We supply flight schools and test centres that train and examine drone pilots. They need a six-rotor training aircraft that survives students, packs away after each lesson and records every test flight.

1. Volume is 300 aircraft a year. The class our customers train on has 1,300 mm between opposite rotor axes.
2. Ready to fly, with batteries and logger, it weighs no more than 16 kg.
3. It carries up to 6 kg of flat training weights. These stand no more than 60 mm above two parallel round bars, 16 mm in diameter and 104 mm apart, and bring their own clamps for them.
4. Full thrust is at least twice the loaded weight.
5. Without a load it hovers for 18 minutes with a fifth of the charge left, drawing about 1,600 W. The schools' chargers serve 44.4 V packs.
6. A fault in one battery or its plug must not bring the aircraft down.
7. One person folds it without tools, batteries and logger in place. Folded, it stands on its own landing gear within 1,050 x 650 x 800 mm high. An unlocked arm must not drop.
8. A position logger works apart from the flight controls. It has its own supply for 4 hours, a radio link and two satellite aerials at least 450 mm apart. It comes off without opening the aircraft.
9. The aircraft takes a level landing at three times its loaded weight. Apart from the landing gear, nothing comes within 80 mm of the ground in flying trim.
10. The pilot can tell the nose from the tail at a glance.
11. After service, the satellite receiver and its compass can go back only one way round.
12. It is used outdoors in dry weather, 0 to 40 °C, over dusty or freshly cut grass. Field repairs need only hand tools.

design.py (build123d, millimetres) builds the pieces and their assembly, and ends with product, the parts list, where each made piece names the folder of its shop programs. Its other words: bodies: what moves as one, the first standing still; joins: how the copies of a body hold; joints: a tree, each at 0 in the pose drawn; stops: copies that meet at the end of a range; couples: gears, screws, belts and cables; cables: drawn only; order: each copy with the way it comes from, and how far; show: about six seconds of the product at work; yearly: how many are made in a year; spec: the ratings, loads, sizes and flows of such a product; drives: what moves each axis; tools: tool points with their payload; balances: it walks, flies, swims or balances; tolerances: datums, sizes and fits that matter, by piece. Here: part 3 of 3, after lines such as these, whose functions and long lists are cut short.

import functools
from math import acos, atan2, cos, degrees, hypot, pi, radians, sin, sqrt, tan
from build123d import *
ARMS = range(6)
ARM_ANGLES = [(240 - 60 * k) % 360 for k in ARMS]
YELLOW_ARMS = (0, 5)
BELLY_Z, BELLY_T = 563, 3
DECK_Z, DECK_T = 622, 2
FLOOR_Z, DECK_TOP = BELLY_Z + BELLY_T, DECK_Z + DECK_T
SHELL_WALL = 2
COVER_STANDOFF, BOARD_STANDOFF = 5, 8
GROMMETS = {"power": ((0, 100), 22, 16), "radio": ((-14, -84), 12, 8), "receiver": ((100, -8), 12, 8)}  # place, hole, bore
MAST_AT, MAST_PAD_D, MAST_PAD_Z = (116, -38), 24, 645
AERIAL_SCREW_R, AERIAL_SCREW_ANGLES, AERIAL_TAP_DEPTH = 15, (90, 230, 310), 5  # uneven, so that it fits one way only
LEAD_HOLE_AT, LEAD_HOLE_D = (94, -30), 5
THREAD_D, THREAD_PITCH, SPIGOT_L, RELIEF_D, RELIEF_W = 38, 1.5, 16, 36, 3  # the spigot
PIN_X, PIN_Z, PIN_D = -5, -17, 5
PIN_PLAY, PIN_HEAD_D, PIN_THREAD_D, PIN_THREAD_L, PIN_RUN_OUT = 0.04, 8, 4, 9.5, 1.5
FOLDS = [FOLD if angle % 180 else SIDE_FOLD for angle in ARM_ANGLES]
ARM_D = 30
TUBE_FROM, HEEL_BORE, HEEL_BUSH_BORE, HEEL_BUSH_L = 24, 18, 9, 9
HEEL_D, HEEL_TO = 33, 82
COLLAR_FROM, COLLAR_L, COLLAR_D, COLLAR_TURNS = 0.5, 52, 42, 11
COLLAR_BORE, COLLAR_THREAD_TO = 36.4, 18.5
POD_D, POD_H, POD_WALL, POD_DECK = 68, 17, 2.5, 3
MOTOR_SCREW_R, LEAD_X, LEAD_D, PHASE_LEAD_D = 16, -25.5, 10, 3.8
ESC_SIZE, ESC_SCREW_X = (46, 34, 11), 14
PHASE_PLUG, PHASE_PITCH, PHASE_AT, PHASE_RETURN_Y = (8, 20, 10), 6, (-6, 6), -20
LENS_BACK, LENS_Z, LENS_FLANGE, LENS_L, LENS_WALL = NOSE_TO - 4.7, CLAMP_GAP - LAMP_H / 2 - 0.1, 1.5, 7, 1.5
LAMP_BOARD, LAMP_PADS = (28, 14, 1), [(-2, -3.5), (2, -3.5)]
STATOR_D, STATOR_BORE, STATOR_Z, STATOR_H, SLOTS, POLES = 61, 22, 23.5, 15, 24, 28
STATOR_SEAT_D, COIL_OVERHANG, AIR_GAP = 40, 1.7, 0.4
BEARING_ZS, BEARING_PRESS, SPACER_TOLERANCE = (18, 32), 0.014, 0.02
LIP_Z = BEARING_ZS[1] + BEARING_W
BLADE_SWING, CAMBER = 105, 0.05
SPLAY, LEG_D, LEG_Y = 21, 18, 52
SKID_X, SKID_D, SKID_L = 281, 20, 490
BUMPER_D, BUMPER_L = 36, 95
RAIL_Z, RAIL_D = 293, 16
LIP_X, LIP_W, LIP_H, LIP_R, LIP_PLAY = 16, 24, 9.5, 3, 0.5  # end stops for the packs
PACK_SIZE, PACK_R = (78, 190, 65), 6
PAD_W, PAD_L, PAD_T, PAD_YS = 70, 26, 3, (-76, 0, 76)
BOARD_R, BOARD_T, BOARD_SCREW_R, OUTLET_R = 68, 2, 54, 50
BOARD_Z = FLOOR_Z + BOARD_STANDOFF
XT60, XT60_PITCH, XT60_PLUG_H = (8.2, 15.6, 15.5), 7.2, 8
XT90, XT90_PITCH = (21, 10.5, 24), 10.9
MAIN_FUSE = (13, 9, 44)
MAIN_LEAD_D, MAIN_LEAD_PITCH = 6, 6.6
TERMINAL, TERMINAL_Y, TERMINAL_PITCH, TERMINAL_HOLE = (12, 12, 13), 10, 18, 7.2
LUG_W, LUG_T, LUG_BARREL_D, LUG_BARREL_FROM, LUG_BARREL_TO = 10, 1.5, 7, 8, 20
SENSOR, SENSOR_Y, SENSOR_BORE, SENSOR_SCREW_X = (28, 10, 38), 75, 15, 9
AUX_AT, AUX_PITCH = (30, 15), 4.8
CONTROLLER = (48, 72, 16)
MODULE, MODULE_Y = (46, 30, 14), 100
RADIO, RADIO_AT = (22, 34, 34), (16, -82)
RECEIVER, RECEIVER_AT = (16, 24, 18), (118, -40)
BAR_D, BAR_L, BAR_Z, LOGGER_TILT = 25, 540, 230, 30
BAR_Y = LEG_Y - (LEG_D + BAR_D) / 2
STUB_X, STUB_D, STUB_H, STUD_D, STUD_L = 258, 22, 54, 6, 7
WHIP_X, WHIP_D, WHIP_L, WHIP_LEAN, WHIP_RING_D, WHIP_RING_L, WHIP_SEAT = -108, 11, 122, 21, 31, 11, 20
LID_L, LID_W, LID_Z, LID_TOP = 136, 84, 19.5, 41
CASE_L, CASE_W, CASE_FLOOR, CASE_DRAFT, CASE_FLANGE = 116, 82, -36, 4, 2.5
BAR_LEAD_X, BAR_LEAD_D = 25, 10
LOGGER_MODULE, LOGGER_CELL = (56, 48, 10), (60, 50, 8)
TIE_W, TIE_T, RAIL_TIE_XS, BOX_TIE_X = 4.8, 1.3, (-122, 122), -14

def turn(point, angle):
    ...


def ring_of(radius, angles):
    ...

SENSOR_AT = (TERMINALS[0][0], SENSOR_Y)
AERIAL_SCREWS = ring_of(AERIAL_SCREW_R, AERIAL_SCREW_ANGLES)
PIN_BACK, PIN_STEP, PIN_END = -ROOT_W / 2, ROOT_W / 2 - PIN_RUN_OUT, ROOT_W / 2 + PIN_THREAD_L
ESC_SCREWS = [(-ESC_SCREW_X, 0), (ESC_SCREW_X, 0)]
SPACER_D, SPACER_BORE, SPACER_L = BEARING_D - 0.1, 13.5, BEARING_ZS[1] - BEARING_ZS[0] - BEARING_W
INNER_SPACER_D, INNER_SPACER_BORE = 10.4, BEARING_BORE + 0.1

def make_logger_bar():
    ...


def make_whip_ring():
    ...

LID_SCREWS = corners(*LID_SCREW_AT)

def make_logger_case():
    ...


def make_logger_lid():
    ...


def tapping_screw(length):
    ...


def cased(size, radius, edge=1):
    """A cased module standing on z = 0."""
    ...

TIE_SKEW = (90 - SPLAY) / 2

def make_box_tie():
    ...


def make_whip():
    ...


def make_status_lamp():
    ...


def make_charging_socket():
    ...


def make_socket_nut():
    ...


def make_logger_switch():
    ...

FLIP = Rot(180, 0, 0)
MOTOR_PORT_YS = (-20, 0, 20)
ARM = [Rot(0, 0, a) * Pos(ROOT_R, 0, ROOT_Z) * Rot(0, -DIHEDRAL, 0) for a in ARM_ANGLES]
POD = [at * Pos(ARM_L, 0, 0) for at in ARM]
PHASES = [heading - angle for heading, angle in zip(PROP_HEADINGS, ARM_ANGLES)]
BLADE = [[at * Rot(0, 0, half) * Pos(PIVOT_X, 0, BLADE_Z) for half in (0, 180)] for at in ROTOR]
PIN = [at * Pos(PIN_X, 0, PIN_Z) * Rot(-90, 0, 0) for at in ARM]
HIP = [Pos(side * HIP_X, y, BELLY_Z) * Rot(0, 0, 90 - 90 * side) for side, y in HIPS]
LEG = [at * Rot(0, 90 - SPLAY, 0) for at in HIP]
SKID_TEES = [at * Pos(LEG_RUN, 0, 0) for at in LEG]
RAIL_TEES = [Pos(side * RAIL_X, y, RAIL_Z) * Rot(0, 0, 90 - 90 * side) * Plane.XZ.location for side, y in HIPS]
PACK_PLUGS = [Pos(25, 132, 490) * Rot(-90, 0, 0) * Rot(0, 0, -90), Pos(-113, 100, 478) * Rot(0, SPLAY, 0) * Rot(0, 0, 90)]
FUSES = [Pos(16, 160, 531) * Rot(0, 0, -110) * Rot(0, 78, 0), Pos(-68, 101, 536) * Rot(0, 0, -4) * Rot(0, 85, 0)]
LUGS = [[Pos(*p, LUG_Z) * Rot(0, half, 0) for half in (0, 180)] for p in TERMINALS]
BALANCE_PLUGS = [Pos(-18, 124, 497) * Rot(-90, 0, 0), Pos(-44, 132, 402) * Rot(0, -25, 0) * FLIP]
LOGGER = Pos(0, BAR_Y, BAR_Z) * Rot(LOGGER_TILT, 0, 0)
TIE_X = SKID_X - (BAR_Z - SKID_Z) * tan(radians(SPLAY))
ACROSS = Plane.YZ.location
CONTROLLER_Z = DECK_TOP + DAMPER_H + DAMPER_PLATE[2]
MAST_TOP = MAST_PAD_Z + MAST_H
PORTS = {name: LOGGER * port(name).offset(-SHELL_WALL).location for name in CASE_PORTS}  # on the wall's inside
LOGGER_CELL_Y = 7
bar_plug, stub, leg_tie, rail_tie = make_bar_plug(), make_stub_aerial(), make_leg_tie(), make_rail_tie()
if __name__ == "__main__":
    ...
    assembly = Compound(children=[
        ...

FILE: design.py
        LOGGER * make_logger_bar(),  # Logger bar-1
        LOGGER * make_logger_case(),  # Logger case-1
        LOGGER * make_logger_lid(),  # Logger lid-1
        *[LOGGER * Pos(*p, LID_Z - CASE_FLANGE) * FLIP * tapping_screw(9.5) for p in LID_SCREWS],  # Lid screw
        LOGGER * Pos(-14, 4, LID_TOP - SHELL_WALL) * FLIP * cased(LOGGER_MODULE, 3),  # Logger module-1
        LOGGER * Pos(0, LOGGER_CELL_Y, CASE_FLOOR + SHELL_WALL) * cased(LOGGER_CELL, 2),  # Logger cell-1
        PORTS["lamp"] * Pos(0, 0, -1) * make_status_lamp(),  # Status lamp-1
        PORTS["socket"] * Pos(0, 0, SHELL_WALL) * make_charging_socket(),  # Charging socket-1
        PORTS["socket"] * make_socket_nut(),  # Socket nut-1
        PORTS["switch"] * make_logger_switch(),  # Logger switch-1
        *[LOGGER * Rot(0, 0, half) * Pos(BAR_L / 2, 0, 0) * bar_plug for half in (0, 180)],  # Bar plug
        *[LOGGER * Pos(x, 0, BAR_D / 2) * stub for x in (STUB_X, -STUB_X)],  # Stub aerial
        LOGGER * Pos(WHIP_X, 0, 0) * make_whip_ring(),  # Whip ring-1
        LOGGER * Pos(WHIP_X, 0, -WHIP_SEAT) * make_whip(),  # Whip aerial-1
        *[Pos(side * TIE_X, BAR_Y, BAR_Z) * Rot(0, side * TIE_SKEW, 0) * ACROSS * leg_tie for side in (1, -1)],  # Leg tie
        *[Pos(x, BAR_Y, BAR_Z) * ACROSS * rail_tie for x in RAIL_TIE_XS],  # Rail tie
        LOGGER * Pos(BOX_TIE_X, 0, 0) * ACROSS * make_box_tie(),  # Box tie-1
    ])


# ---------------------------------------------------------------- product


def spot(at, x=0, y=0, z=0):
    return [round(v, 3) for v in (at * Pos(x, y, z)).position]


def way(at, x=0, y=0, z=0):
    return [round(v, 6) for v in ((at * Pos(x, y, z)).position - at.position).normalized()]


def copies(name, count=1, k=0):
    """The names of the k-th set of so many copies."""
    return [f"{name}-{k * count + i + 1}" for i in range(count)]


def one(name, k=0):
    return f"{name}-{k + 1}"


def blades(k):
    return copies("Right blade" if k % 2 else "Left blade", 2, k // 2)


def lens_of(k):
    return one("Red lens", YELLOW_ARMS.index(k)) if k in YELLOW_ARMS else one("Smoked lens", k - 1)


def arm_sleeve_of(k):
    return [one("Arm sleeve", YELLOW_ARMS.index(k))] if k in YELLOW_ARMS else []


def made(name, material, finish, **more):
    return {name: {"folder": name.lower().replace(" ", "_"), "material": material, "finish": finish, **more}}


def bought(name, what, finish, grams, material="plastic", **more):
    return {name: {"bought": what, "finish": finish, "grams": grams, "material": material, **more}}


def thread(male, d, pitch, start, end):
    return {"male": male, "d": d, "pitch": pitch, "from": start, "to": end}


ALLOY, HARD_ALLOY, SHEET_ALLOY, NYLON, DIE_CAST = "aluminium 6061-T6", "aluminium 7075-T6", "aluminium 5052-H32", "PA6-GF30", "aluminium A380"
ANODISED, BLACK, YELLOW = "black anodised", "#1c1e21 plastic", "#d8c22c plastic"
FASTENERS = {
    "ISO7380 M4x8": ["Deck screw", "Shaft screw", "Pivot screw"], "ISO7380 M4x10": ["Root screw", "Mast screw", "Socket screw"], "ISO7380 M5x10": ["Terminal screw"],
    "ISO7380 M3x6": ["Standoff screw", "Board screw", "Controller screw", "Aerial screw"], "ISO7380 M3x8": ["Sensor screw"], "ISO7380 M3x20": ["Propeller screw"],
    "ISO4762 M3x5": ["Cover screw"], "ISO4762 M3x10": ["Post screw"], "ISO4762 M3x20": ["Clamp screw"], "TAPPING 2.9x13": ["Ear screw"],
    "ISO4762 M3x25": ["Pod screw"], "ISO4762 M3x30": ["Cross bolt"], "ISO4762 M4x8": ["Motor screw"], "ISO4762 M5x85": ["Tray screw"],
    "ISO4762 M4x22": ["Pinch screw"], "ISO10511 M3": ["Cross nut"], "TAPPING 2.9x9.5": ["Lid screw"],
    "ORING 33x2.5": ["Collar O-ring"], "LED 3": ["Status lamp"], "BEARING 688": ["Bearing outer", "Bearing inner"],
}
PIECES = [
    *[made(name, ALLOY, ANODISED) for name in (
        "Lower plate", "Deck", "Deck post", "Mast", "Aerial plate", "Damper plate", "Arm tube", "Motor base", "Bearing spacer", "Inner spacer", "Bell",
        "Propeller cap", "Leg socket", "Tray hanger", "Logger bar", "Bar plug", "Whip ring")],
    *[made(name, ALLOY, ANODISED, threads=[thread(male, THREAD_D, THREAD_PITCH, [start, 0, 0], [end, 0, 0])])
      for name, male, start, end in (("Root", True, RELIEF_W, SPIGOT_L), ("Collar", False, COLLAR_FROM, COLLAR_THREAD_TO))],
    *[made(name, HARD_ALLOY, ANODISED) for name in ("Heel", "Propeller seat", "Leg", "Rail", "Skid")],
    made("Tray", SHEET_ALLOY, ANODISED),
    *[made(name, "ASA", BLACK) for name in ("Cover", "Side panel", "Logger case", "Logger lid")],
    *[made(name, NYLON, BLACK) for name in ("Left blade", "Right blade", "Skid tee", "Rail tee", "Rail tee mate")],
    *[made(name, DIE_CAST, "black paint") for name in ("Pod shell", "Pod pan")],
    *[made(name, "stainless steel 420", "stainless steel") for name in ("Motor shaft", "Pivot pin")],
    made("Fold pin", "stainless steel 420", "stainless steel", threads=[thread(True, PIN_THREAD_D, 0.7, [0, 0, PIN_STEP], [0, 0, PIN_END])]),
    *[made(name, "FR4", "green plastic") for name in ("Power board", "Lamp board")],
    *[made(name, "foam", "black foam") for name in ("Bumper", "Pack pad", "Pod gasket")],
    made("Flux ring", "mild steel S235", "blackened steel"),  # zinc with a black passivation
    made("Red lens", "PC", "#ff4a28 plastic", folder="lens"),
    made("Smoked lens", "PC", "#3d4644 plastic", folder="lens"),
    *[{name: {"bought": size}} for size, names in FASTENERS.items() for name in names],
    bought("Stator", "brushless outrunner stator 61 x 15 with 24 wound coils, 180 KV, 50 V 1700 W for a minute", "copper", 205, "steel"),
    bought("Magnet ring", "set of 28 N45SH arc magnets 15 x 6 x 1.8 on their spacing comb", "nickel", 38, "steel"),
    bought("Shaft washer", "washer NF E 25-513 M4, 10 x 0.8", "zinc steel", 0.4, "steel"),
    bought("Mast washer", "large washer ISO7093 M4, 12 x 1", "zinc steel", 0.8, "steel"),
    bought("Stop rivet", "blind rivet 3.2 x 6, dome, aluminium, grip 1.5 to 3.5", ANODISED, 0.3, "aluminium", set=True),
    bought("Friction washer", "thrust washer 5.1 x 10 x 0.5, phosphor bronze, run dry", "bronze", 0.3, "phosphor bronze"),
    bought("Pin spring", "two conical spring washers DIN 6796 M4, 4.3 x 9 x 1, nested", "blackened steel", 0.8, "spring steel"),
    bought("Pin nut", "lock nut ISO 7040 M4, class 8", "zinc steel", 1.2, "steel", threads=[thread(False, PIN_THREAD_D, 0.7, [0, 0, 0], [0, 0, 6])]),
    bought("Heel bush", "slit silicone cable bush 18 x 9 x 9", "black rubber", 2, "silicone"),
    bought("Mast pin", "slotted spring pin ISO 8752 2 x 6", "blackened steel", 0.1, "spring steel", flexible=True),
    bought("Blade washer", "nylon washer 8.2 x 17 x 0.5", "dark grey plastic", 0.1, "pa66"),
    bought("Wave washer", "wave spring washer 8 x 14 x 0.15, for 8 mm shaft, 25 N", "bright steel", 0.12, "spring steel", flexible=True),
    bought("Blade bush", "wrapped composite bush 8 x 10 x 6", "zinc steel", 1.2, "steel"),
    bought("Phase plug", "keyed three-pole motor plug with clip-in contacts, 60 A", YELLOW, 4),
    bought("Speed controller", "potted brushless speed controller 12S 80 A, with current and speed limiter, motor socket and 5 V lamp output", "dark grey plastic", 49,
           threads=[thread(False, 3, 0.5, [*p, 0], [*p, 5]) for p in ESC_SCREWS]),
    bought("Flight controller", "cased multirotor flight controller with gyroscopes, accelerometers and barometer, 5 V 3 W", "dark grey plastic", 90),
    bought("Power module", "power module 12S to 5 V 3 A with battery monitor and current sensor input", BLACK, 40),
    bought("Current sensor", "Hall current sensor 300 A with a 15 mm window, 5 V", BLACK, 25,
           threads=[thread(False, 3, 0.5, [side * SENSOR_SCREW_X, 0, 0], [side * SENSOR_SCREW_X, 0, 6]) for side in (-1, 1)]),
    bought("Main terminal", "solder-in screw terminal M5 for circuit boards, 12 x 12 x 13, tinned brass, 250 A", "tin", 14, "brass",
           threads=[thread(False, 5, 0.8, [0, 0, TERMINAL[2]], [0, 0, TERMINAL[2] - 10])]),
    bought("Lead lug", "tubular cable lug 10 mm2 for M5, tinned copper", "tin", 4, "copper"),
    bought("Bus hub", "CAN bus hub module with four sockets, 5 V 0.3 W", BLACK, 25),
    bought("Data radio", "telemetry radio with rod antenna, 5 V 1 W", BLACK, 50),
    bought("Receiver", "2.4 GHz control receiver with wire antenna, 5 V", BLACK, 14),
    bought("Satellite aerial", "GNSS receiver and compass puck 48 mm, 5 V", BLACK, 35,
           threads=[thread(False, 3, 0.5, [*p, 0], [*p, AERIAL_TAP_DEPTH]) for p in AERIAL_SCREWS]),
    bought("Battery pack", "smart lithium polymer battery pack 12S 44.4 V 8 Ah 25 C with cell monitor and thermistor", "#a9ada4 plastic", 1990),
    bought("Lip pad", "self-adhesive rubber pad 24 x 6 x 2", "black rubber", 0.4, "rubber"),
    bought("Pack guard", "self-adhesive rubber pad 55 x 51 x 2", "black rubber", 5, "rubber"),
    bought("Strap", "hook-and-loop battery strap 16 x 600", "#d9b02c fabric", 9, "webbing", flexible=True),
    bought("Pack strap", "non-slip hook-and-loop battery strap 20 x 400", "black fabric", 7, "webbing", flexible=True),
    bought("Arm socket", "XT60 socket for circuit boards, 60 A", YELLOW, 3.5),
    bought("Arm plug", "XT60 plug, 60 A", YELLOW, 3.5),
    bought("Pack socket", "XT90-S anti-spark socket, 90 A, 120 A peak", "#e2b32a plastic", 9),
    bought("Pack plug", "XT90 plug, 90 A, 120 A peak", "#e2b32a plastic", 8),
    bought("Main fuse", "in-line slow strip fuse 80 A 58 V in its sleeve, holds 120 A for 90 s", BLACK, 12),
    bought("Balance plug", "two-row 14-way balance plug in a grip", BLACK, 2),
    bought("Board standoff", "hexagon standoff M3 x 8, female-female, 5.5 across flats, brass", "brass", 1.3, "brass",
           threads=[thread(False, 3, 0.5, [0, 0, 0], [0, 0, BOARD_STANDOFF])]),
    bought("Cover standoff", "male-female hexagon standoff M3 x 5 + 6, 5.5 across flats, brass", "brass", 1.2, "brass",
           threads=[thread(True, 3, 0.5, [0, 0, -0.75], [0, 0, -6]), thread(False, 3, 0.5, [0, 0, COVER_STANDOFF], [0, 0, 1.5])]),
    bought("Large grommet", "open grommet, hole 22, bore 16, groove 3", "black rubber", 2.4, "rubber"),
    bought("Small grommet", "open grommet, hole 12, bore 8, groove 3", "black rubber", 1, "rubber"),
    bought("Cover grommet", "open grommet, hole 5, bore 3, groove 2", "black rubber", 0.2, "rubber"),
    bought("Lead bush", "silicone cable bush 10 x 8.8 x 7", "black rubber", 0.2, "silicone"),
    bought("Damper", "hollow silicone damper ball 13 x 10 for 7 mm holes, 35 Shore A", "blue rubber", 0.7, "silicone"),
    bought("Skid plug", "domed tube end plug for tube dia. 20 x 1", BLACK, 2.5, "PVC"),
    *[bought(name, f"self-adhesive PVC marking tape, two turns thick on {d} mm", YELLOW, grams, "PVC", flexible=True) for name, d, grams in (
        ("Arm sleeve", ARM_D, 10), ("Leg sleeve", LEG_D, 4), ("Skid sleeve", SKID_D, 1.5), ("Bumper sleeve", BUMPER_D, 4))],
    bought("Logger module", "dual-antenna RTK logger module with radio and cell charger, 3.7 V 2 W", "dark grey plastic", 45),
    bought("Logger cell", "rechargeable lithium cell 60 x 50 x 8, 3.7 V 3 Ah, with protection and thermistor", "aluminium", 52),
    bought("Charging socket", "charging socket for a 3.5 mm barrel plug, M8 neck, 12 V 1 A", BLACK, 1, threads=[thread(True, 8, 0.75, [0, 0, -12], [0, 0, 0])]),
    bought("Socket nut", "thin nut M8 x 0.75, sold with its socket", "nickel", 0.6, "brass", threads=[thread(False, 8, 0.75, [0, 0, -2], [0, 0, 0])]),
    bought("Logger switch", "latching push switch 5.8 x 5.8, self-locking", "dark grey plastic", 0.4),
    bought("Stub aerial", "helical GNSS antenna 22 x 54, stud M6", BLACK, 18, threads=[thread(True, STUD_D, 1, [0, 0, 0], [0, 0, -STUD_L])]),
    bought("Whip aerial", "knuckle whip antenna 135 mm, stud M6", BLACK, 14, threads=[thread(True, STUD_D, 1, [0, 0, 0], [0, 0, STUD_L])]),
    bought("Lead tie", "cable tie 2.5 x 100, nylon, 80 N", BLACK, 0.3, "pa66", flexible=True),
    *[bought(name, f"cable tie 4.8 x {length}, nylon, 220 N", "natural white nylon", length / 140, "pa66", flexible=True) for name, length in (
        ("Leg tie", 200), ("Rail tie", 250), ("Box tie", 370))],
]

# Every machine screw goes in with medium thread locker, which a key undoes; it isn't listed as a join
# Plugs hold by their sprung contacts ("press"), straps by hook and loop ("tie"), tape, pads and gaskets by their own adhesive ("glue")
# Tightening: pod clamp screws 0.8 N m, pivot screws 1.5, pinch, tray and terminal screws 3; the collars by hand
# The lens and the cable bushes are bedded in silicone, which also fills the bushes round their leads
PARKED = [(90 - phase) % 360 for phase in PHASES]  # the propeller seat square to its arm
bodies, joints, couples, stops, drives, joins, unlocked, folded = {"frame": ["Lower plate-1"]}, [], [], [], [], [], {}, {}

for k in ARMS:
    n, along, up = k + 1, way(ARM[k], x=1), way(ARM[k], z=1)
    bodies[f"arm {n}"] = [
        *[one(name, k) for name in ("Heel", "Heel bush", "Arm tube", "Stop rivet", "Pod shell", "Pod pan", "Speed controller", "Phase plug", "Lamp board", "Motor base",
                                    "Lead bush", "Stator", "Bearing spacer")],
        *arm_sleeve_of(k), lens_of(k), *copies("Clamp screw", 4, k), *copies("Pod screw", 2, k), *copies("Controller screw", 2, k),
        *copies("Motor screw", 4, k), *copies("Bearing outer", 2, k), *copies("Pod gasket", 2, k)]
    bodies[f"collar {n}"] = [one("Collar", k), one("Collar O-ring", k)]
    bodies[f"rotor {n}"] = [
        *[one(name, k) for name in ("Motor shaft", "Inner spacer", "Shaft washer", "Shaft screw", "Bell", "Flux ring", "Magnet ring", "Propeller seat", "Propeller cap")],
        *copies("Bearing inner", 2, k), *copies("Propeller screw", 4, k), *copies("Pivot pin", 2, k), *copies("Pivot screw", 2, k), *copies("Wave washer", 2, k),
        *copies("Blade washer", 4, k)]
    stowed = {f"collar {n}.turn": 360 * COLLAR_TURNS, f"blade {n}a": 90, f"blade {n}b": -90}
    unlocked.update(stowed)
    folded[f"fold {n}"] = FOLDS[k]
    joints += [
        {"name": f"fold {n}", "type": "hinge", "on": "frame", "moves": f"arm {n}", "at": spot(ARM[k], PIN_X, 0, PIN_Z), "axis": way(ARM[k], y=1),
         "range": [0, FOLDS[k]], "after": {**stowed, f"rotor {n}": PARKED[k]}, "holds_by": [one("Friction washer", 2 * k), one("Heel", k)]},
        {"name": f"collar {n}", "type": "turn-slide", "on": f"arm {n}", "moves": f"collar {n}", "at": spot(ARM[k]), "axis": along,
         "range": {"turn": [0, 360 * COLLAR_TURNS], "slide": [0, COLLAR_TURNS * THREAD_PITCH]}, "holds_by": [one("Collar O-ring", k), one("Heel", k)]},
        {"name": f"rotor {n}", "type": "hinge", "on": f"arm {n}", "moves": f"rotor {n}", "at": spot(POD[k], z=LIP_Z), "axis": up}]
    # the collar rides on the heel, and the root's thread feeds it; for its last turn and a half it is off the thread and is pushed by hand
    couples.append({"follows": f"collar {n}.slide", "drive": f"collar {n}.turn", "ratio": THREAD_PITCH / 360, "between": [one("Collar", k), one("Root", k)]})
    stops += [{"joint": f"collar {n}.slide", "at": 0, "between": [one("Collar", k), one("Heel", k)]},
              {"joint": f"collar {n}.slide", "at": COLLAR_TURNS * THREAD_PITCH, "between": [one("Collar", k), one("Stop rivet", k)]},
              {"joint": f"fold {n}", "at": 0, "between": [one("Heel", k), one("Root", k)]},
              {"joint": f"fold {n}", "at": FOLDS[k], "between": [one("Heel", k), "Lower plate-1"]}]
    for i, side in enumerate("ab"):
        bodies[f"blade {n}{side}"] = [blades(k)[i], one("Blade bush", 2 * k + i)]
        joins += [[one("Blade bush", 2 * k + i), blades(k)[i], "press"], [one("Pivot pin", 2 * k + i), one("Propeller seat", k), "press"]]
        joints.append({"name": f"blade {n}{side}", "type": "hinge", "on": f"rotor {n}", "moves": f"blade {n}{side}", "at": spot(BLADE[k][i]), "axis": up,
                       "range": [-BLADE_SWING, BLADE_SWING], "holds_by": [blades(k)[i], one("Blade washer", 4 * k + 2 * i + 1)]})
    drives.append({"joint": f"rotor {n}", "by": [one("Stator", k), one("Magnet ring", k)], "rated": 1, "peak": 3, "speed": 36000, "brake": False})
    joins += [[one(a, k), one(b, k), how] for a, b, how in (
        ("Heel", "Arm tube", "glue"), ("Pod shell", "Arm tube", "clamp"), ("Pod pan", "Arm tube", "clamp"), ("Stator", "Motor base", "glue"), ("Flux ring", "Bell", "glue"),
        ("Magnet ring", "Flux ring", "glue"), ("Motor shaft", "Bell", "press"), ("Arm socket", "Arm plug", "press"), ("Lead bush", "Pod shell", "glue"),
        ("Heel bush", "Heel", "glue"), ("Phase plug", "Speed controller", "press"))]
    joins += [[lens_of(k), one("Pod pan", k), "glue"], [one("Lamp board", k), lens_of(k), "glue"], [one("Arm socket", k), "Power board-1", "solder"],
              *[[name, one("Arm tube", k), "glue"] for name in arm_sleeve_of(k)],
              *[[name, one("Pod pan", k), "glue"] for name in copies("Pod gasket", 2, k)], *[[name, one("Motor base", k), "press"] for name in copies("Bearing outer", 2, k)]]
for i in range(4):
    leg_i, rail_i, skid_i = one("Leg", i), one("Rail", i % 2), one("Skid", i // 2)
    joins += [[one("Leg socket", i), leg_i, "clamp"], [one("Bumper", i), one("Skid", i % 2), "glue"], [one("Skid plug", i), one("Skid", i % 2), "glue"],
              [one("Damper", i), "Deck-1", "snap"], [one("Damper", i), "Damper plate-1", "snap"],
              *[[one(half, i), held, "clamp"] for half in ("Rail tee", "Rail tee mate") for held in (leg_i, rail_i)],
              *[[half, held, "clamp"] for half in copies("Skid tee", 2, i) for held in (leg_i, skid_i)]]
for i in range(2):
    joins += [[one("Leg sleeve", i), one("Leg", 2 * i), "glue"], [one("Skid sleeve", i), one("Skid", i), "glue"], [one("Bumper sleeve", i), one("Bumper", i), "glue"],
              *[[name, "Tray-1", "glue"] for name in copies("Pack pad", 3, i) + copies("Lip pad", 2, i)],
              [one("Mast pin", i), "Mast-1", "press"], [one("Main terminal", i), "Power board-1", "solder"],
              *[[name, held, "tie"] for name in copies("Pack strap", 2, i) for held in (one("Battery pack", i), "Tray-1")],
              [one("Pack guard", i), one("Battery pack", i), "glue"], [one("Pack plug", i), one("Pack socket", i), "press"],
              [one("Small grommet", i), "Lower plate-1", "snap"], [one("Bar plug", i), "Logger bar-1", "glue"],
              *[[one("Strap", i), held, "tie"] for held in ("Battery pack-1", "Battery pack-2", "Tray-1")],
              *[[one("Leg tie", i), held, "tie"] for held in ("Logger bar-1", one("Leg", 2 * i + 1))],
              *[[one("Rail tie", i), held, "tie"] for held in ("Logger bar-1", "Rail-2")]]
joins += [["Lead tie-1", "Large grommet-1", "rests"],  # it is also tied round the pack leads
          ["Large grommet-1", "Lower plate-1", "snap"], ["Cover grommet-1", "Cover-1", "snap"], *[["Box tie-1", held, "tie"] for held in ("Logger case-1", "Rail-2")],
          *[[f"{a}-1", f"{b}-1", "glue"] for a, b in (  # modules and the cell stand on double-sided foam tape
              ("Flight controller", "Damper plate"), ("Power module", "Deck"), ("Bus hub", "Deck"), ("Data radio", "Lower plate"), ("Receiver", "Lower plate"),
              ("Logger module", "Logger lid"), ("Logger cell", "Logger case"), ("Logger case", "Logger bar"), ("Whip ring", "Logger bar"),
              ("Status lamp", "Logger case"), ("Logger switch", "Logger case"))]]

UP, DOWN = [0, 0, 1], [0, 0, -1]


def put(names, source=None, travel=30, **more):
    step = {"put": [names] if isinstance(names, str) else names, **more}
    return {**step, "from": source, "travel": travel} if source else step


def group(name, *steps):
    return {"group": name, "steps": list(steps)}


def arm_steps(k):
    n, out, up, down = k + 1, way(ARM[k], x=1), way(ARM[k], z=1), way(ARM[k], z=-1)
    lower, upper = zip(copies("Bearing outer", 2, k), copies("Bearing inner", 2, k))
    return [
        group(f"bell {n}", put(one("Bell", k)), put(one("Flux ring", k), down), put(one("Magnet ring", k), down), put(one("Motor shaft", k), up, 35)),
        group(f"motor {n}", put(one("Motor base", k)), put(list(upper), down), put([one("Bearing spacer", k), one("Inner spacer", k)], down), put(list(lower), down),
              put(one("Stator", k), up), put(f"@bell {n}", up), put(one("Shaft washer", k), down), put(one("Shaft screw", k), down)),
        group(f"shell {n}", put(one("Pod shell", k)), put(f"@motor {n}", up), put(copies("Motor screw", 4, k), down), put(one("Lead bush", k), down)),
        group(f"lamp {n}", put(lens_of(k)), put(one("Lamp board", k), way(ARM[k], x=-1))),
        group(f"pan {n}", put(one("Pod pan", k)), put(one("Speed controller", k), up), put(copies("Controller screw", 2, k), down), put(f"@lamp {n}", up),
              put(copies("Pod gasket", 2, k), up)),
        group(f"collar {n}", put(one("Collar", k)), put(one("Collar O-ring", k), out, 10)),
        group(f"arm {n}", put(one("Heel", k)), put(f"@collar {n}", out, 90), put(one("Arm tube", k), out, 70), put(one("Stop rivet", k), up),
              *[put(name, in_place="wound") for name in arm_sleeve_of(k)], put(f"@pan {n}", down, 40), put(one("Heel bush", k), way(ARM[k], x=-1), 40),
              put(one("Phase plug", k), out, 9), put(f"@shell {n}", up, 40), put(copies("Clamp screw", 4, k), up), put(copies("Pod screw", 2, k), down)),
        group(f"fold {n}", put(one("Root", k)), put(f"@arm {n}", out, 40), put(copies("Friction washer", 2, k), down), put(one("Fold pin", k), way(PIN[k], z=-1), 65),
              put(one("Pin spring", k), way(PIN[k], z=1), 10), put(one("Pin nut", k), way(PIN[k], z=1), 10)),
        put(f"@fold {n}", UP), put(copies("Root screw", 4, k), DOWN)]


def propeller_steps(k):
    up, washers = way(ARM[k], z=1), copies("Blade washer", 4, k)
    return [*[group(blade, put(blade), put(bush, up, 10)) for blade, bush in zip(blades(k), copies("Blade bush", 2, k))],
            group(f"propeller {k + 1}", put(one("Propeller seat", k)), put(copies("Pivot pin", 2, k), way(ARM[k], z=-1)), put(copies("Wave washer", 2, k), up),
                  put(washers[0::2], up), *[put(f"@{blade}", up) for blade in blades(k)], put(washers[1::2], up), put(one("Propeller cap", k), up),
                  put(copies("Pivot screw", 2, k), up)),
            put(f"@propeller {k + 1}", up), put(copies("Propeller screw", 4, k), up)]


def tee_steps(at, i):
    near, far = copies("Ear screw", 2, i)
    return [put([near, one("Cross bolt", i)], way(at, z=1), 32), put([far, one("Cross nut", i)], way(at, z=-1), 32)]


FRONT, BACK = [0, -1, 0], [0, 1, 0]
order = [
    put("Lower plate-1"), put(["Large grommet-1", *copies("Small grommet", 2)], UP, 10),
    put(copies("Leg socket", 4), DOWN), put(copies("Socket screw", 16), UP),
    put(copies("Board standoff", 6), UP), put(copies("Standoff screw", 6), DOWN),
    group("board", put("Power board-1"), put([*copies("Arm socket", 6), *copies("Main terminal", 2)], UP)), put("@board", UP), put(copies("Board screw", 6), UP),
    put("Current sensor-1", UP), put(copies("Sensor screw", 2), DOWN),
    put(copies("Lead lug", 4)[1::2], UP), put(copies("Lead lug", 4)[0::2], UP), put(copies("Terminal screw", 2), UP), put("Lead tie-1", in_place="tied"),
    put(copies("Deck post", 4), UP), put(copies("Post screw", 4), DOWN),
    *[step for k in ARMS for step in arm_steps(k)], put(copies("Arm plug", 6), UP),
    put(copies("Side panel", 6), UP, 70),
    group("deck", put("Deck-1"), put(copies("Damper", 4), UP, 10), put("Damper plate-1", UP, 10)), put("@deck", UP),
    put(copies("Deck screw", 24), UP), put(copies("Cover standoff", 4), UP), put(["Flight controller-1", "Power module-1", "Bus hub-1"], UP),
    group("mast", put("Mast-1"), put("Mast pin-1", DOWN, 10), put("Mast pin-2", UP, 10), put("Aerial plate-1", UP), put("Mast screw-2", UP), put("Satellite aerial-1", UP),
          put(copies("Aerial screw", 3), DOWN, 10)),
    group("cover", put("Cover-1"), put("Cover grommet-1", UP, 10), put("@mast", UP), put("Mast washer-1", DOWN), put("Mast screw-1", DOWN)),
    put("@cover", UP, 60), put(copies("Cover screw", 4), UP), put(["Data radio-1", "Receiver-1"], DOWN, 70),
    put(copies("Tray hanger", 4), DOWN),
    group("tray", put("Tray-1"), put(copies("Pack pad", 3), UP), put(copies("Pack pad", 3, 1), DOWN), put(copies("Lip pad", 2), BACK, 10),
          put(copies("Lip pad", 2, 1), FRONT, 10)),
    put("@tray", DOWN), put(copies("Tray screw", 4), DOWN, 90),
    *[put(one("Leg", i), way(LEG[i], x=1), 60) for i in range(4)], *[put(one("Pinch screw", i), way(HIP[i], y=-1), 26) for i in range(4)],
    put(["Rail tee mate-1", "Rail tee-3"], BACK, 20), put("Rail-1", FRONT), put(["Rail tee-1", "Rail tee mate-3"], FRONT),
    put(["Rail tee-2", "Rail tee mate-4"], FRONT, 20), put("Rail-2", BACK), put(["Rail tee mate-2", "Rail tee-4"], BACK),
    *[step for i in range(4) for step in tee_steps(RAIL_TEES[i], i)], put(copies("Leg sleeve", 2), in_place="wound"),
    group("lid", put("Logger lid-1"), put("Logger module-1", way(LOGGER, z=-1))),
    group("logger", put("Logger case-1"), put("Charging socket-1", way(PORTS["socket"], z=1), 20),
          put(["Socket nut-1", "Status lamp-1", "Logger switch-1"], way(PORTS["socket"], z=-1), 18),
          put("Logger cell-1", way(LOGGER, z=1), 60), put("Logger bar-1", [1, 0, 0], 350), put("Whip ring-1", [-1, 0, 0], 180),
          put("Bar plug-1", [1, 0, 0]), put("Bar plug-2", [-1, 0, 0]), put(copies("Stub aerial", 2), way(LOGGER, z=1)), put("Whip aerial-1", way(LOGGER, z=-1)),
          put("@lid", way(LOGGER, z=1)), put(copies("Lid screw", 4), way(LOGGER, z=-1))),
    put("@logger", path=[[0, -3, 0], [0, 0, -290]]), put([*copies("Leg tie", 2), *copies("Rail tie", 2), "Box tie-1"], in_place="tied"),
    *[step for i in range(2) for step in (
        put([one("Skid tee", 4 * i + 1), one("Skid tee", 4 * i + 3)], way(LEG[2 * i], z=-1)), put(one("Skid", i), way(LEG[2 * i], z=1)),
        put([one("Skid tee", 4 * i), one("Skid tee", 4 * i + 2)], way(LEG[2 * i], z=1)))],
    *[step for i in range(4) for step in tee_steps(SKID_TEES[i], i + 4)],
    put(copies("Bumper", 2), FRONT, 110), put(copies("Bumper", 2, 1), BACK, 110), put([*copies("Skid sleeve", 2), *copies("Bumper sleeve", 2)], in_place="wound"),
    put(copies("Skid plug", 2), FRONT), put(copies("Skid plug", 2, 1), BACK),
    *[step for i, side in enumerate((1, -1)) for step in (
        put(one("Battery pack", i), path=[[0, 0, side * (LIP_H - PAD_T + 1)], [0, -230, 0]]), put(copies("Pack strap", 2, i), in_place="wound"))],
    put(copies("Pack guard", 2), FRONT), put(copies("Strap", 2), in_place="wound"),
    put([*copies("Pack socket", 2), *copies("Balance plug", 2), *copies("Main fuse", 2)], BACK, 60), *[put(one("Pack plug", i), way(PACK_PLUGS[i], z=1), 12) for i in range(2)],
    *[step for k in ARMS for step in propeller_steps(k)],
]


def run(body, at, *points):
    """Points of a cable in one frame: x, y, z and the direction there."""
    return [[body, spot(at, *p[:3]), way(at, *p[3:])] for p in points]


def cable(d, colour, *runs):
    return {"d": d, "finish": f"{colour} rubber", "through": [point for part in runs for point in part]}


def on_frame(*points):
    return run("frame", Pos(), *points)


# Supply rails
#   44.4 V (50.4 V full), 37 A in hover, 61 A with the full load and 228 A at full throttle: two matched 12S packs in parallel, plugged in at the same charge
#     Each gives 114 A at most, through its own XT90 plug (120 A peak), 80 A slow fuse and 8 AWG pair, to the board's screw terminals; one alone keeps the aircraft up only if the pilot then lands gently.
#     Both plus leads pass the Hall sensor, by which the power module counts the charge; the flight controller lands when it runs low. Pulling both plugs cuts all drives.
#     The packs' monitors warn, but don't cut off in flight.
#   44.4 V, 38 A peak each: six XT60 outlets with 60 A fuses, a 12 AWG pair through each fold to the 80 A speed controller, and from its 60 A plug three phase leads
#     to the stator (57 A at the peak torque, which is reached only in spinning up).
#     Each controller is set to draw 38 A and to run 6000 rpm at most, which keeps full packs within the ratings of their plugs and of the motors
#   5 V, 3 A: the power module, from the board's 2 A outlet; it feeds the Hall sensor, the flight controller, the receiver and, through the bus hub, the satellite aerial and the data radio.
#   5 V, 65 mA each: the speed controller's lamp output to the lamp board.
#   3.7 V, 0.5 A: the logger's own cell to its module, which has leads to its switch, lamp and charging socket; three coaxial leads run through the bar to its aerials.
# Each speed controller takes its command from the flight controller by a signal lead; the receiver's motor-stop command acts there. No brakes or encoders.
# Signal, bus and panel leads have several cores and small plugs, and each arm's three leads share a braided sleeve through the fold; one bare cable is drawn
# The heel bush grips the arm's leads and keeps them off the heel's edges and the stop faces. Folding draws 27 mm from a bow in the hub, and unfolding pushes it back
SLACK_BOW = 26
SLACK_FROM, SLACK_R, SLACK_PITCH, SLACK_TURNS = 112, 9, 100, 3  # a loose twist in the tube holds 45 mm, for taking off the pod's pan


def slack(phase):
    return [(SLACK_FROM + SLACK_PITCH * j / 4, *turn((SLACK_R, 0), phase + 90 * j), SLACK_PITCH, *turn((0, 2 * pi * SLACK_R), phase + 90 * j)) for j in range(4 * SLACK_TURNS + 1)]


cables = []
PHASE_Z, PLUG_TOP = POD_WALL - POD_H + ESC_SIZE[2] + PHASE_PLUG[0] / 2, BOARD_Z + BOARD_T + XT60[2] + XT60_PLUG_H
for k in ARMS:
    arm, radial = f"arm {k + 1}", Rot(0, 0, ARM_ANGLES[k])
    for d, colour, y, z in ((4, "red", -2.1, -1), (4, "black", 2.1, -1), (2, "white", 0, 2.6)):
        if d == 4:
            pole = XT60_PITCH / 2 * y / abs(y)
            start = run("frame", radial, (OUTLET_R, pole, PLUG_TOP, 0, 0, 1), (OUTLET_R + 10, pole + 7, PLUG_TOP + 16, 0.7, 1, 0), (80, y + SLACK_BOW, 604, 1, 0, -0.7))
        else:
            across, fore = turn((1, 0), ARM_ANGLES[k])
            side, row = (1 if across > 0 else -1), MOTOR_PORT_YS[1 + round(fore)]
            start = on_frame((side * (CONTROLLER[0] / 2 - 1.5), row, CONTROLLER_Z + 7, side, 0, 0), (side * 36, row * 1.9, CONTROLLER_Z + 7, side * (not row), row, 0))
            start += run("frame", radial, (70, 4, DECK_Z + 1, 0.4, 0.3, -1), (82, SLACK_BOW, 608, 1, 0, -0.7))
        cables.append(cable(d, colour, start, run("frame", radial, (98, y + SLACK_BOW / 2, 593 + z, 0.8, -1, -0.1)), run("frame", ARM[k], (-25, y, z, 1, 0, 0), (-12, y, z, 1, 0, 0)),
                            run(arm, ARM[k], (TUBE_FROM - HEEL_BUSH_L, y, z, 1, 0, 0), (TUBE_FROM, y, z, 1, 0, 0), (HEEL_TO, y, z, 1, 0, 0), *slack(degrees(atan2(z, y)))),
                            run(arm, POD[k], (-70, y, z, 1, 0, 0), (-ESC_SIZE[0] / 2, y * 2.2, z - 6, 1, 0, 0))))
    # the phase leads go once round the pod, which lets the shell stand 50 mm off the pan while they are plugged in
    for i, (colour, (x, y)) in enumerate(zip(("red", "yellow", "blue"), ring_of(0.6 * PHASE_LEAD_D, (-60, 60, 180)))):
        back, pole, z = PHASE_AT[0] + PHASE_PLUG[2], PHASE_AT[1] + (i - 1) * PHASE_PITCH, PHASE_Z + (i - 0.4) * PHASE_LEAD_D
        bend = (pole - PHASE_RETURN_Y) / 2
        cables.append(cable(PHASE_LEAD_D, colour, run(arm, POD[k], (back, pole, PHASE_Z, 1, 0, 0), (back + bend, pole - bend, (PHASE_Z + z) / 2, 0, -1, 0), (0, PHASE_RETURN_Y, z, -1, 0, 0),
                                                      (x - 19, y - 12, z, -0.7, 0.7, 0.1), (LEAD_X + x, y, POD_H - POD_DECK, 0, 0, 1), (LEAD_X + x, y, STATOR_Z - COIL_OVERHANG, 0, 0, 1))))
    for colour, (y, z) in zip(("red", "black"), LAMP_PADS):
        cables.append(cable(1.2, colour, run(arm, POD[k], (ESC_SIZE[0] / 2, y, -6, 1, 0, 0), (LENS_BACK - LAMP_BOARD[2], y, LENS_Z + z, 1, 0, 0))))

PACK_END, POLE = PACK_SIZE[1] / 2, XT90_PITCH / 2


def to_terminal(pole, pack):
    """A pack lead from under the grommet to its lug; pole 0 is plus, which passes the current sensor."""
    x, y = GROMMETS["power"][0][0] + (pole - 0.5) * MAIN_LEAD_PITCH, GROMMETS["power"][0][1] + (0.5 - pack) * MAIN_LEAD_PITCH
    return [*on_frame((x, y, BELLY_Z - 2, 0, 0, 1), (x, y, FLOOR_Z + 4, 0, 0, 1)),
            *run("frame", LUGS[pole][pack], *[(0, along, LUG_BARREL_D / 2, 0, -1, 0) for along in (SENSOR_Y + SENSOR[1] / 2 - TERMINAL_Y, LUG_BARREL_TO)])]


for colour, side in (("red", -1), ("black", 1)):  # the leads lie inside the folded rear arms
    cables += [cable(MAIN_LEAD_D, colour, on_frame((25 + side * POLE, PACK_END, 490, 0, 1, 0)), run("frame", PACK_PLUGS[0], (0, side * POLE, -XT90[2], 0, 0, 1))),
               cable(MAIN_LEAD_D, colour, on_frame((-22 + side * 4, PACK_END, 436, 0, 1, 0), (-46, 122 + side * 4, 446, -1, 0.2, 0.2), (-92, 124 + side * 4, 446 - side * 3, -1, -0.1, -0.4),
                                                   (-121 - side * POLE, 114, 434 - side * 3, -0.6, -1, 0)),
                     run("frame", PACK_PLUGS[1], (0, side * POLE, -XT90[2], 0, 0, 1)))]
PLUS_WAYS = [on_frame((19, 177, 510, 0, 0, 1)), on_frame((-88, 102, 524, 0.7, 0, 0.7))]
MINUS_WAYS = [on_frame((30, 177, 510, 0, 0, 1), (28, 158, 531, -0.3, -1, 0.2), (14, 120, 540, -0.4, -1, 0.3)),
              on_frame((-96, 96, 528, 0.7, -0.2, 0.7), (-68, 89, 538, 1, -0.1, 0), (-18, 87, 538, 1, 0.2, 0.2))]
for i in range(2):
    cables += [cable(MAIN_LEAD_D, "red", run("frame", PACK_PLUGS[i], (0, -POLE, XT90[2], 0, 0, 1)), PLUS_WAYS[i], run("frame", FUSES[i], (0, 0, 0, 0, 0, 1))),
               cable(MAIN_LEAD_D, "red", run("frame", FUSES[i], (0, 0, MAIN_FUSE[2], 0, 0, 1)), to_terminal(0, i)),
               cable(MAIN_LEAD_D, "black", run("frame", PACK_PLUGS[i], (0, POLE, XT90[2], 0, 0, 1)), MINUS_WAYS[i], to_terminal(1, i))]
cables += [
    cable(3, "white", on_frame((-18, PACK_END, 497, 0, 1, 0)), run("frame", BALANCE_PLUGS[0], (0, 0, 0, 0, 0, 1))),
    cable(3, "white", on_frame((-30, PACK_END, 428, 0, 1, 0), (-42, 126, 422, -0.5, 0.6, -0.8)), run("frame", BALANCE_PLUGS[1], (0, 0, 0, 0, 0, 1))),
    *[cable(1.8, colour, on_frame((x, AUX_AT[1], BOARD_Z + BOARD_T, 0, 0, 1), (x + 12, 40, 608, 0, 1, 0.6), (x + 4, 68, 623, 0, 1, 1), (MODULE[0] / 2, MODULE_Y + x - 32, 630, -1, 0, 0)))
      for colour, x in (("red", AUX_AT[0]), ("black", AUX_AT[0] + AUX_PITCH))],
    cable(2.5, "black", on_frame((*SENSOR_AT, FLOOR_Z + SENSOR[2], 0, 0, 1), (-24, 70, 616, -1, 0, 0.2), (-40, 78, 626, -0.2, 1, 0.8), (-MODULE[0] / 2, MODULE_Y, 631, 1, 0, 0))),
    *[cable(3, "black", on_frame((0, side * (MODULE_Y - MODULE[1] / 2), DECK_TOP + 7, 0, -side, 0), (0, side * CONTROLLER[1] / 2, CONTROLLER_Z + 7, 0, -side, 0))) for side in (1, -1)],
    cable(2.5, "black", on_frame((MAST_AT[0] - 21, MAST_AT[1] + 7.5, MAST_TOP + 6, -1, 0.4, -0.6), (88, -28, 668, 0.1, 0, -1), (*LEAD_HOLE_AT, 648, 0, 0, -1), (*LEAD_HOLE_AT, 640, 0, 0, -1),
                                 (80, -44, 630, -1, -1, 0), (MODULE[0] / 2, -MODULE_Y + 4, 631, -1, 0, 0))),
    cable(2.5, "black", on_frame((RADIO_AT[0] - RADIO[0] / 2, -84, 546, -1, 0, 0), (*GROMMETS["radio"][0], BELLY_Z - 3, 0, 0, 1), (*GROMMETS["radio"][0], FLOOR_Z + 6, 0, 0, 1),
                                 (-34, -72, 618, -0.2, 0, 1), (-38, -88, 632, 0, -1, 0), (-MODULE[0] / 2, -MODULE_Y, 631, 1, 0, 0))),
    cable(2.5, "black", on_frame((RECEIVER_AT[0] - 3, RECEIVER_AT[1] + RECEIVER[1] / 2, 550, -0.3, 1, 0), (*GROMMETS["receiver"][0], BELLY_Z - 2, 0, 0, 1),
                                 (*GROMMETS["receiver"][0], FLOOR_Z + 8, 0, 0, 1), (84, -8, 620, -0.6, 0, 1), (46, -9, 642, -1, 0, 0.1), (CONTROLLER[0] / 2, -9, CONTROLLER_Z + 7, -1, 0, 0))),
]
MODULE_Z = LID_TOP - SHELL_WALL - LOGGER_MODULE[2] / 2
for x, z, y, side in ((STUB_X, BAR_D / 2 - STUD_L, 2.2, 1), (-STUB_X, BAR_D / 2 - STUD_L, -2.2, -1), (WHIP_X, STUD_L - WHIP_SEAT, 0, -1)):
    cables.append(cable(1.8, "black", run("frame", LOGGER, (x, 0, z, 0, 0, -z), (x - side * 9, 0, 0, -side, 0, 0), (BAR_LEAD_X + side * 14, y, 0, -side, 0, 0),
                                          (BAR_LEAD_X, y, 14, 0, 0, 1), (BAR_LEAD_X, y, 22, 0, 0, 1), (14, 2 * y, MODULE_Z, -1, 0, 0))))
for colour, x in (("red", -20), ("black", -16)):
    cables.append(cable(1.4, colour, run("frame", LOGGER, (x, 20, CASE_FLOOR + SHELL_WALL + LOGGER_CELL[2], 0, 0, 1), (x, 20, LID_TOP - SHELL_WALL - LOGGER_MODULE[2], 0, 0, 1))))
for name, back, x in (("lamp", 5, -6), ("socket", 15, 2), ("switch", 7, 10)):
    cables.append(cable(2, "black", run("frame", PORTS[name], (0, 0, -back, 0, 0, -1)),
                        run("frame", LOGGER, (x + 4, -17, 12, -0.5, 0, 1), (x, -16, LID_TOP - SHELL_WALL - LOGGER_MODULE[2], 0, 0, 1))))


def spin(odd, even):
    """Rotors 1, 3 and 5 stand so many turns counter-clockwise from where they park, the others so many clockwise."""
    return {f"rotor {k + 1}": PARKED[k] + 360 * (-even if k % 2 else odd) for k in ARMS}


product = {
    "name": "Training hexacopter",
    "yearly": 300,
    "pieces": {name: entry for piece in PIECES for name, entry in piece.items()},
    "bodies": bodies,
    "joints": joints,
    "couples": couples,
    "stops": stops,
    "joins": joins,
    "drives": drives,
    "tools": [{"on": "Rail-2", "at": [0, 0, RAIL_Z], "payload_kg": 6}],  # a load brings its own 16 mm clamps and bridges both rails; an estimate
    "balances": True,
    "tolerances": {name: {"datums": [[r, 0, 0]], "features": [{"at": [r, 0, z], "place": SPACER_TOLERANCE} for z in (0, SPACER_L)]}  # equal lengths keep the shaft screw's clamp off the balls
                   for name, r in (("Bearing spacer", (SPACER_D + SPACER_BORE) / 4), ("Inner spacer", (INNER_SPACER_D + INNER_SPACER_BORE) / 4))},
    "cables": cables,
    "order": order,
    "show": [{"light": True, "seconds": 0.3},
             {"move": spin(1, 2), "seconds": 1},  # idle
             {"move": spin(5, 6), "seconds": 1.5, "steady": True},  # hover
             {"move": spin(10, 9), "seconds": 1.5, "steady": True},  # a turn on the spot: one set runs faster
             {"move": spin(11, 10), "seconds": 0.7},  # run down
             {"move": unlocked, "seconds": 1},  # by hand: blades folded, collars unscrewed
             {"move": folded, "seconds": 1.2}],  # arms down, for carrying
    "spec": {"grams": 14000,
             "volts": 44.4, "watts": 1600, "run_hours": 0.3,
             "loads": [{"on": "Motor base-1", "newtons": 80, "way": way(ARM[0], z=1), "at": spot(POD[0], z=POD_H)}]},  # one rotor's full thrust
}
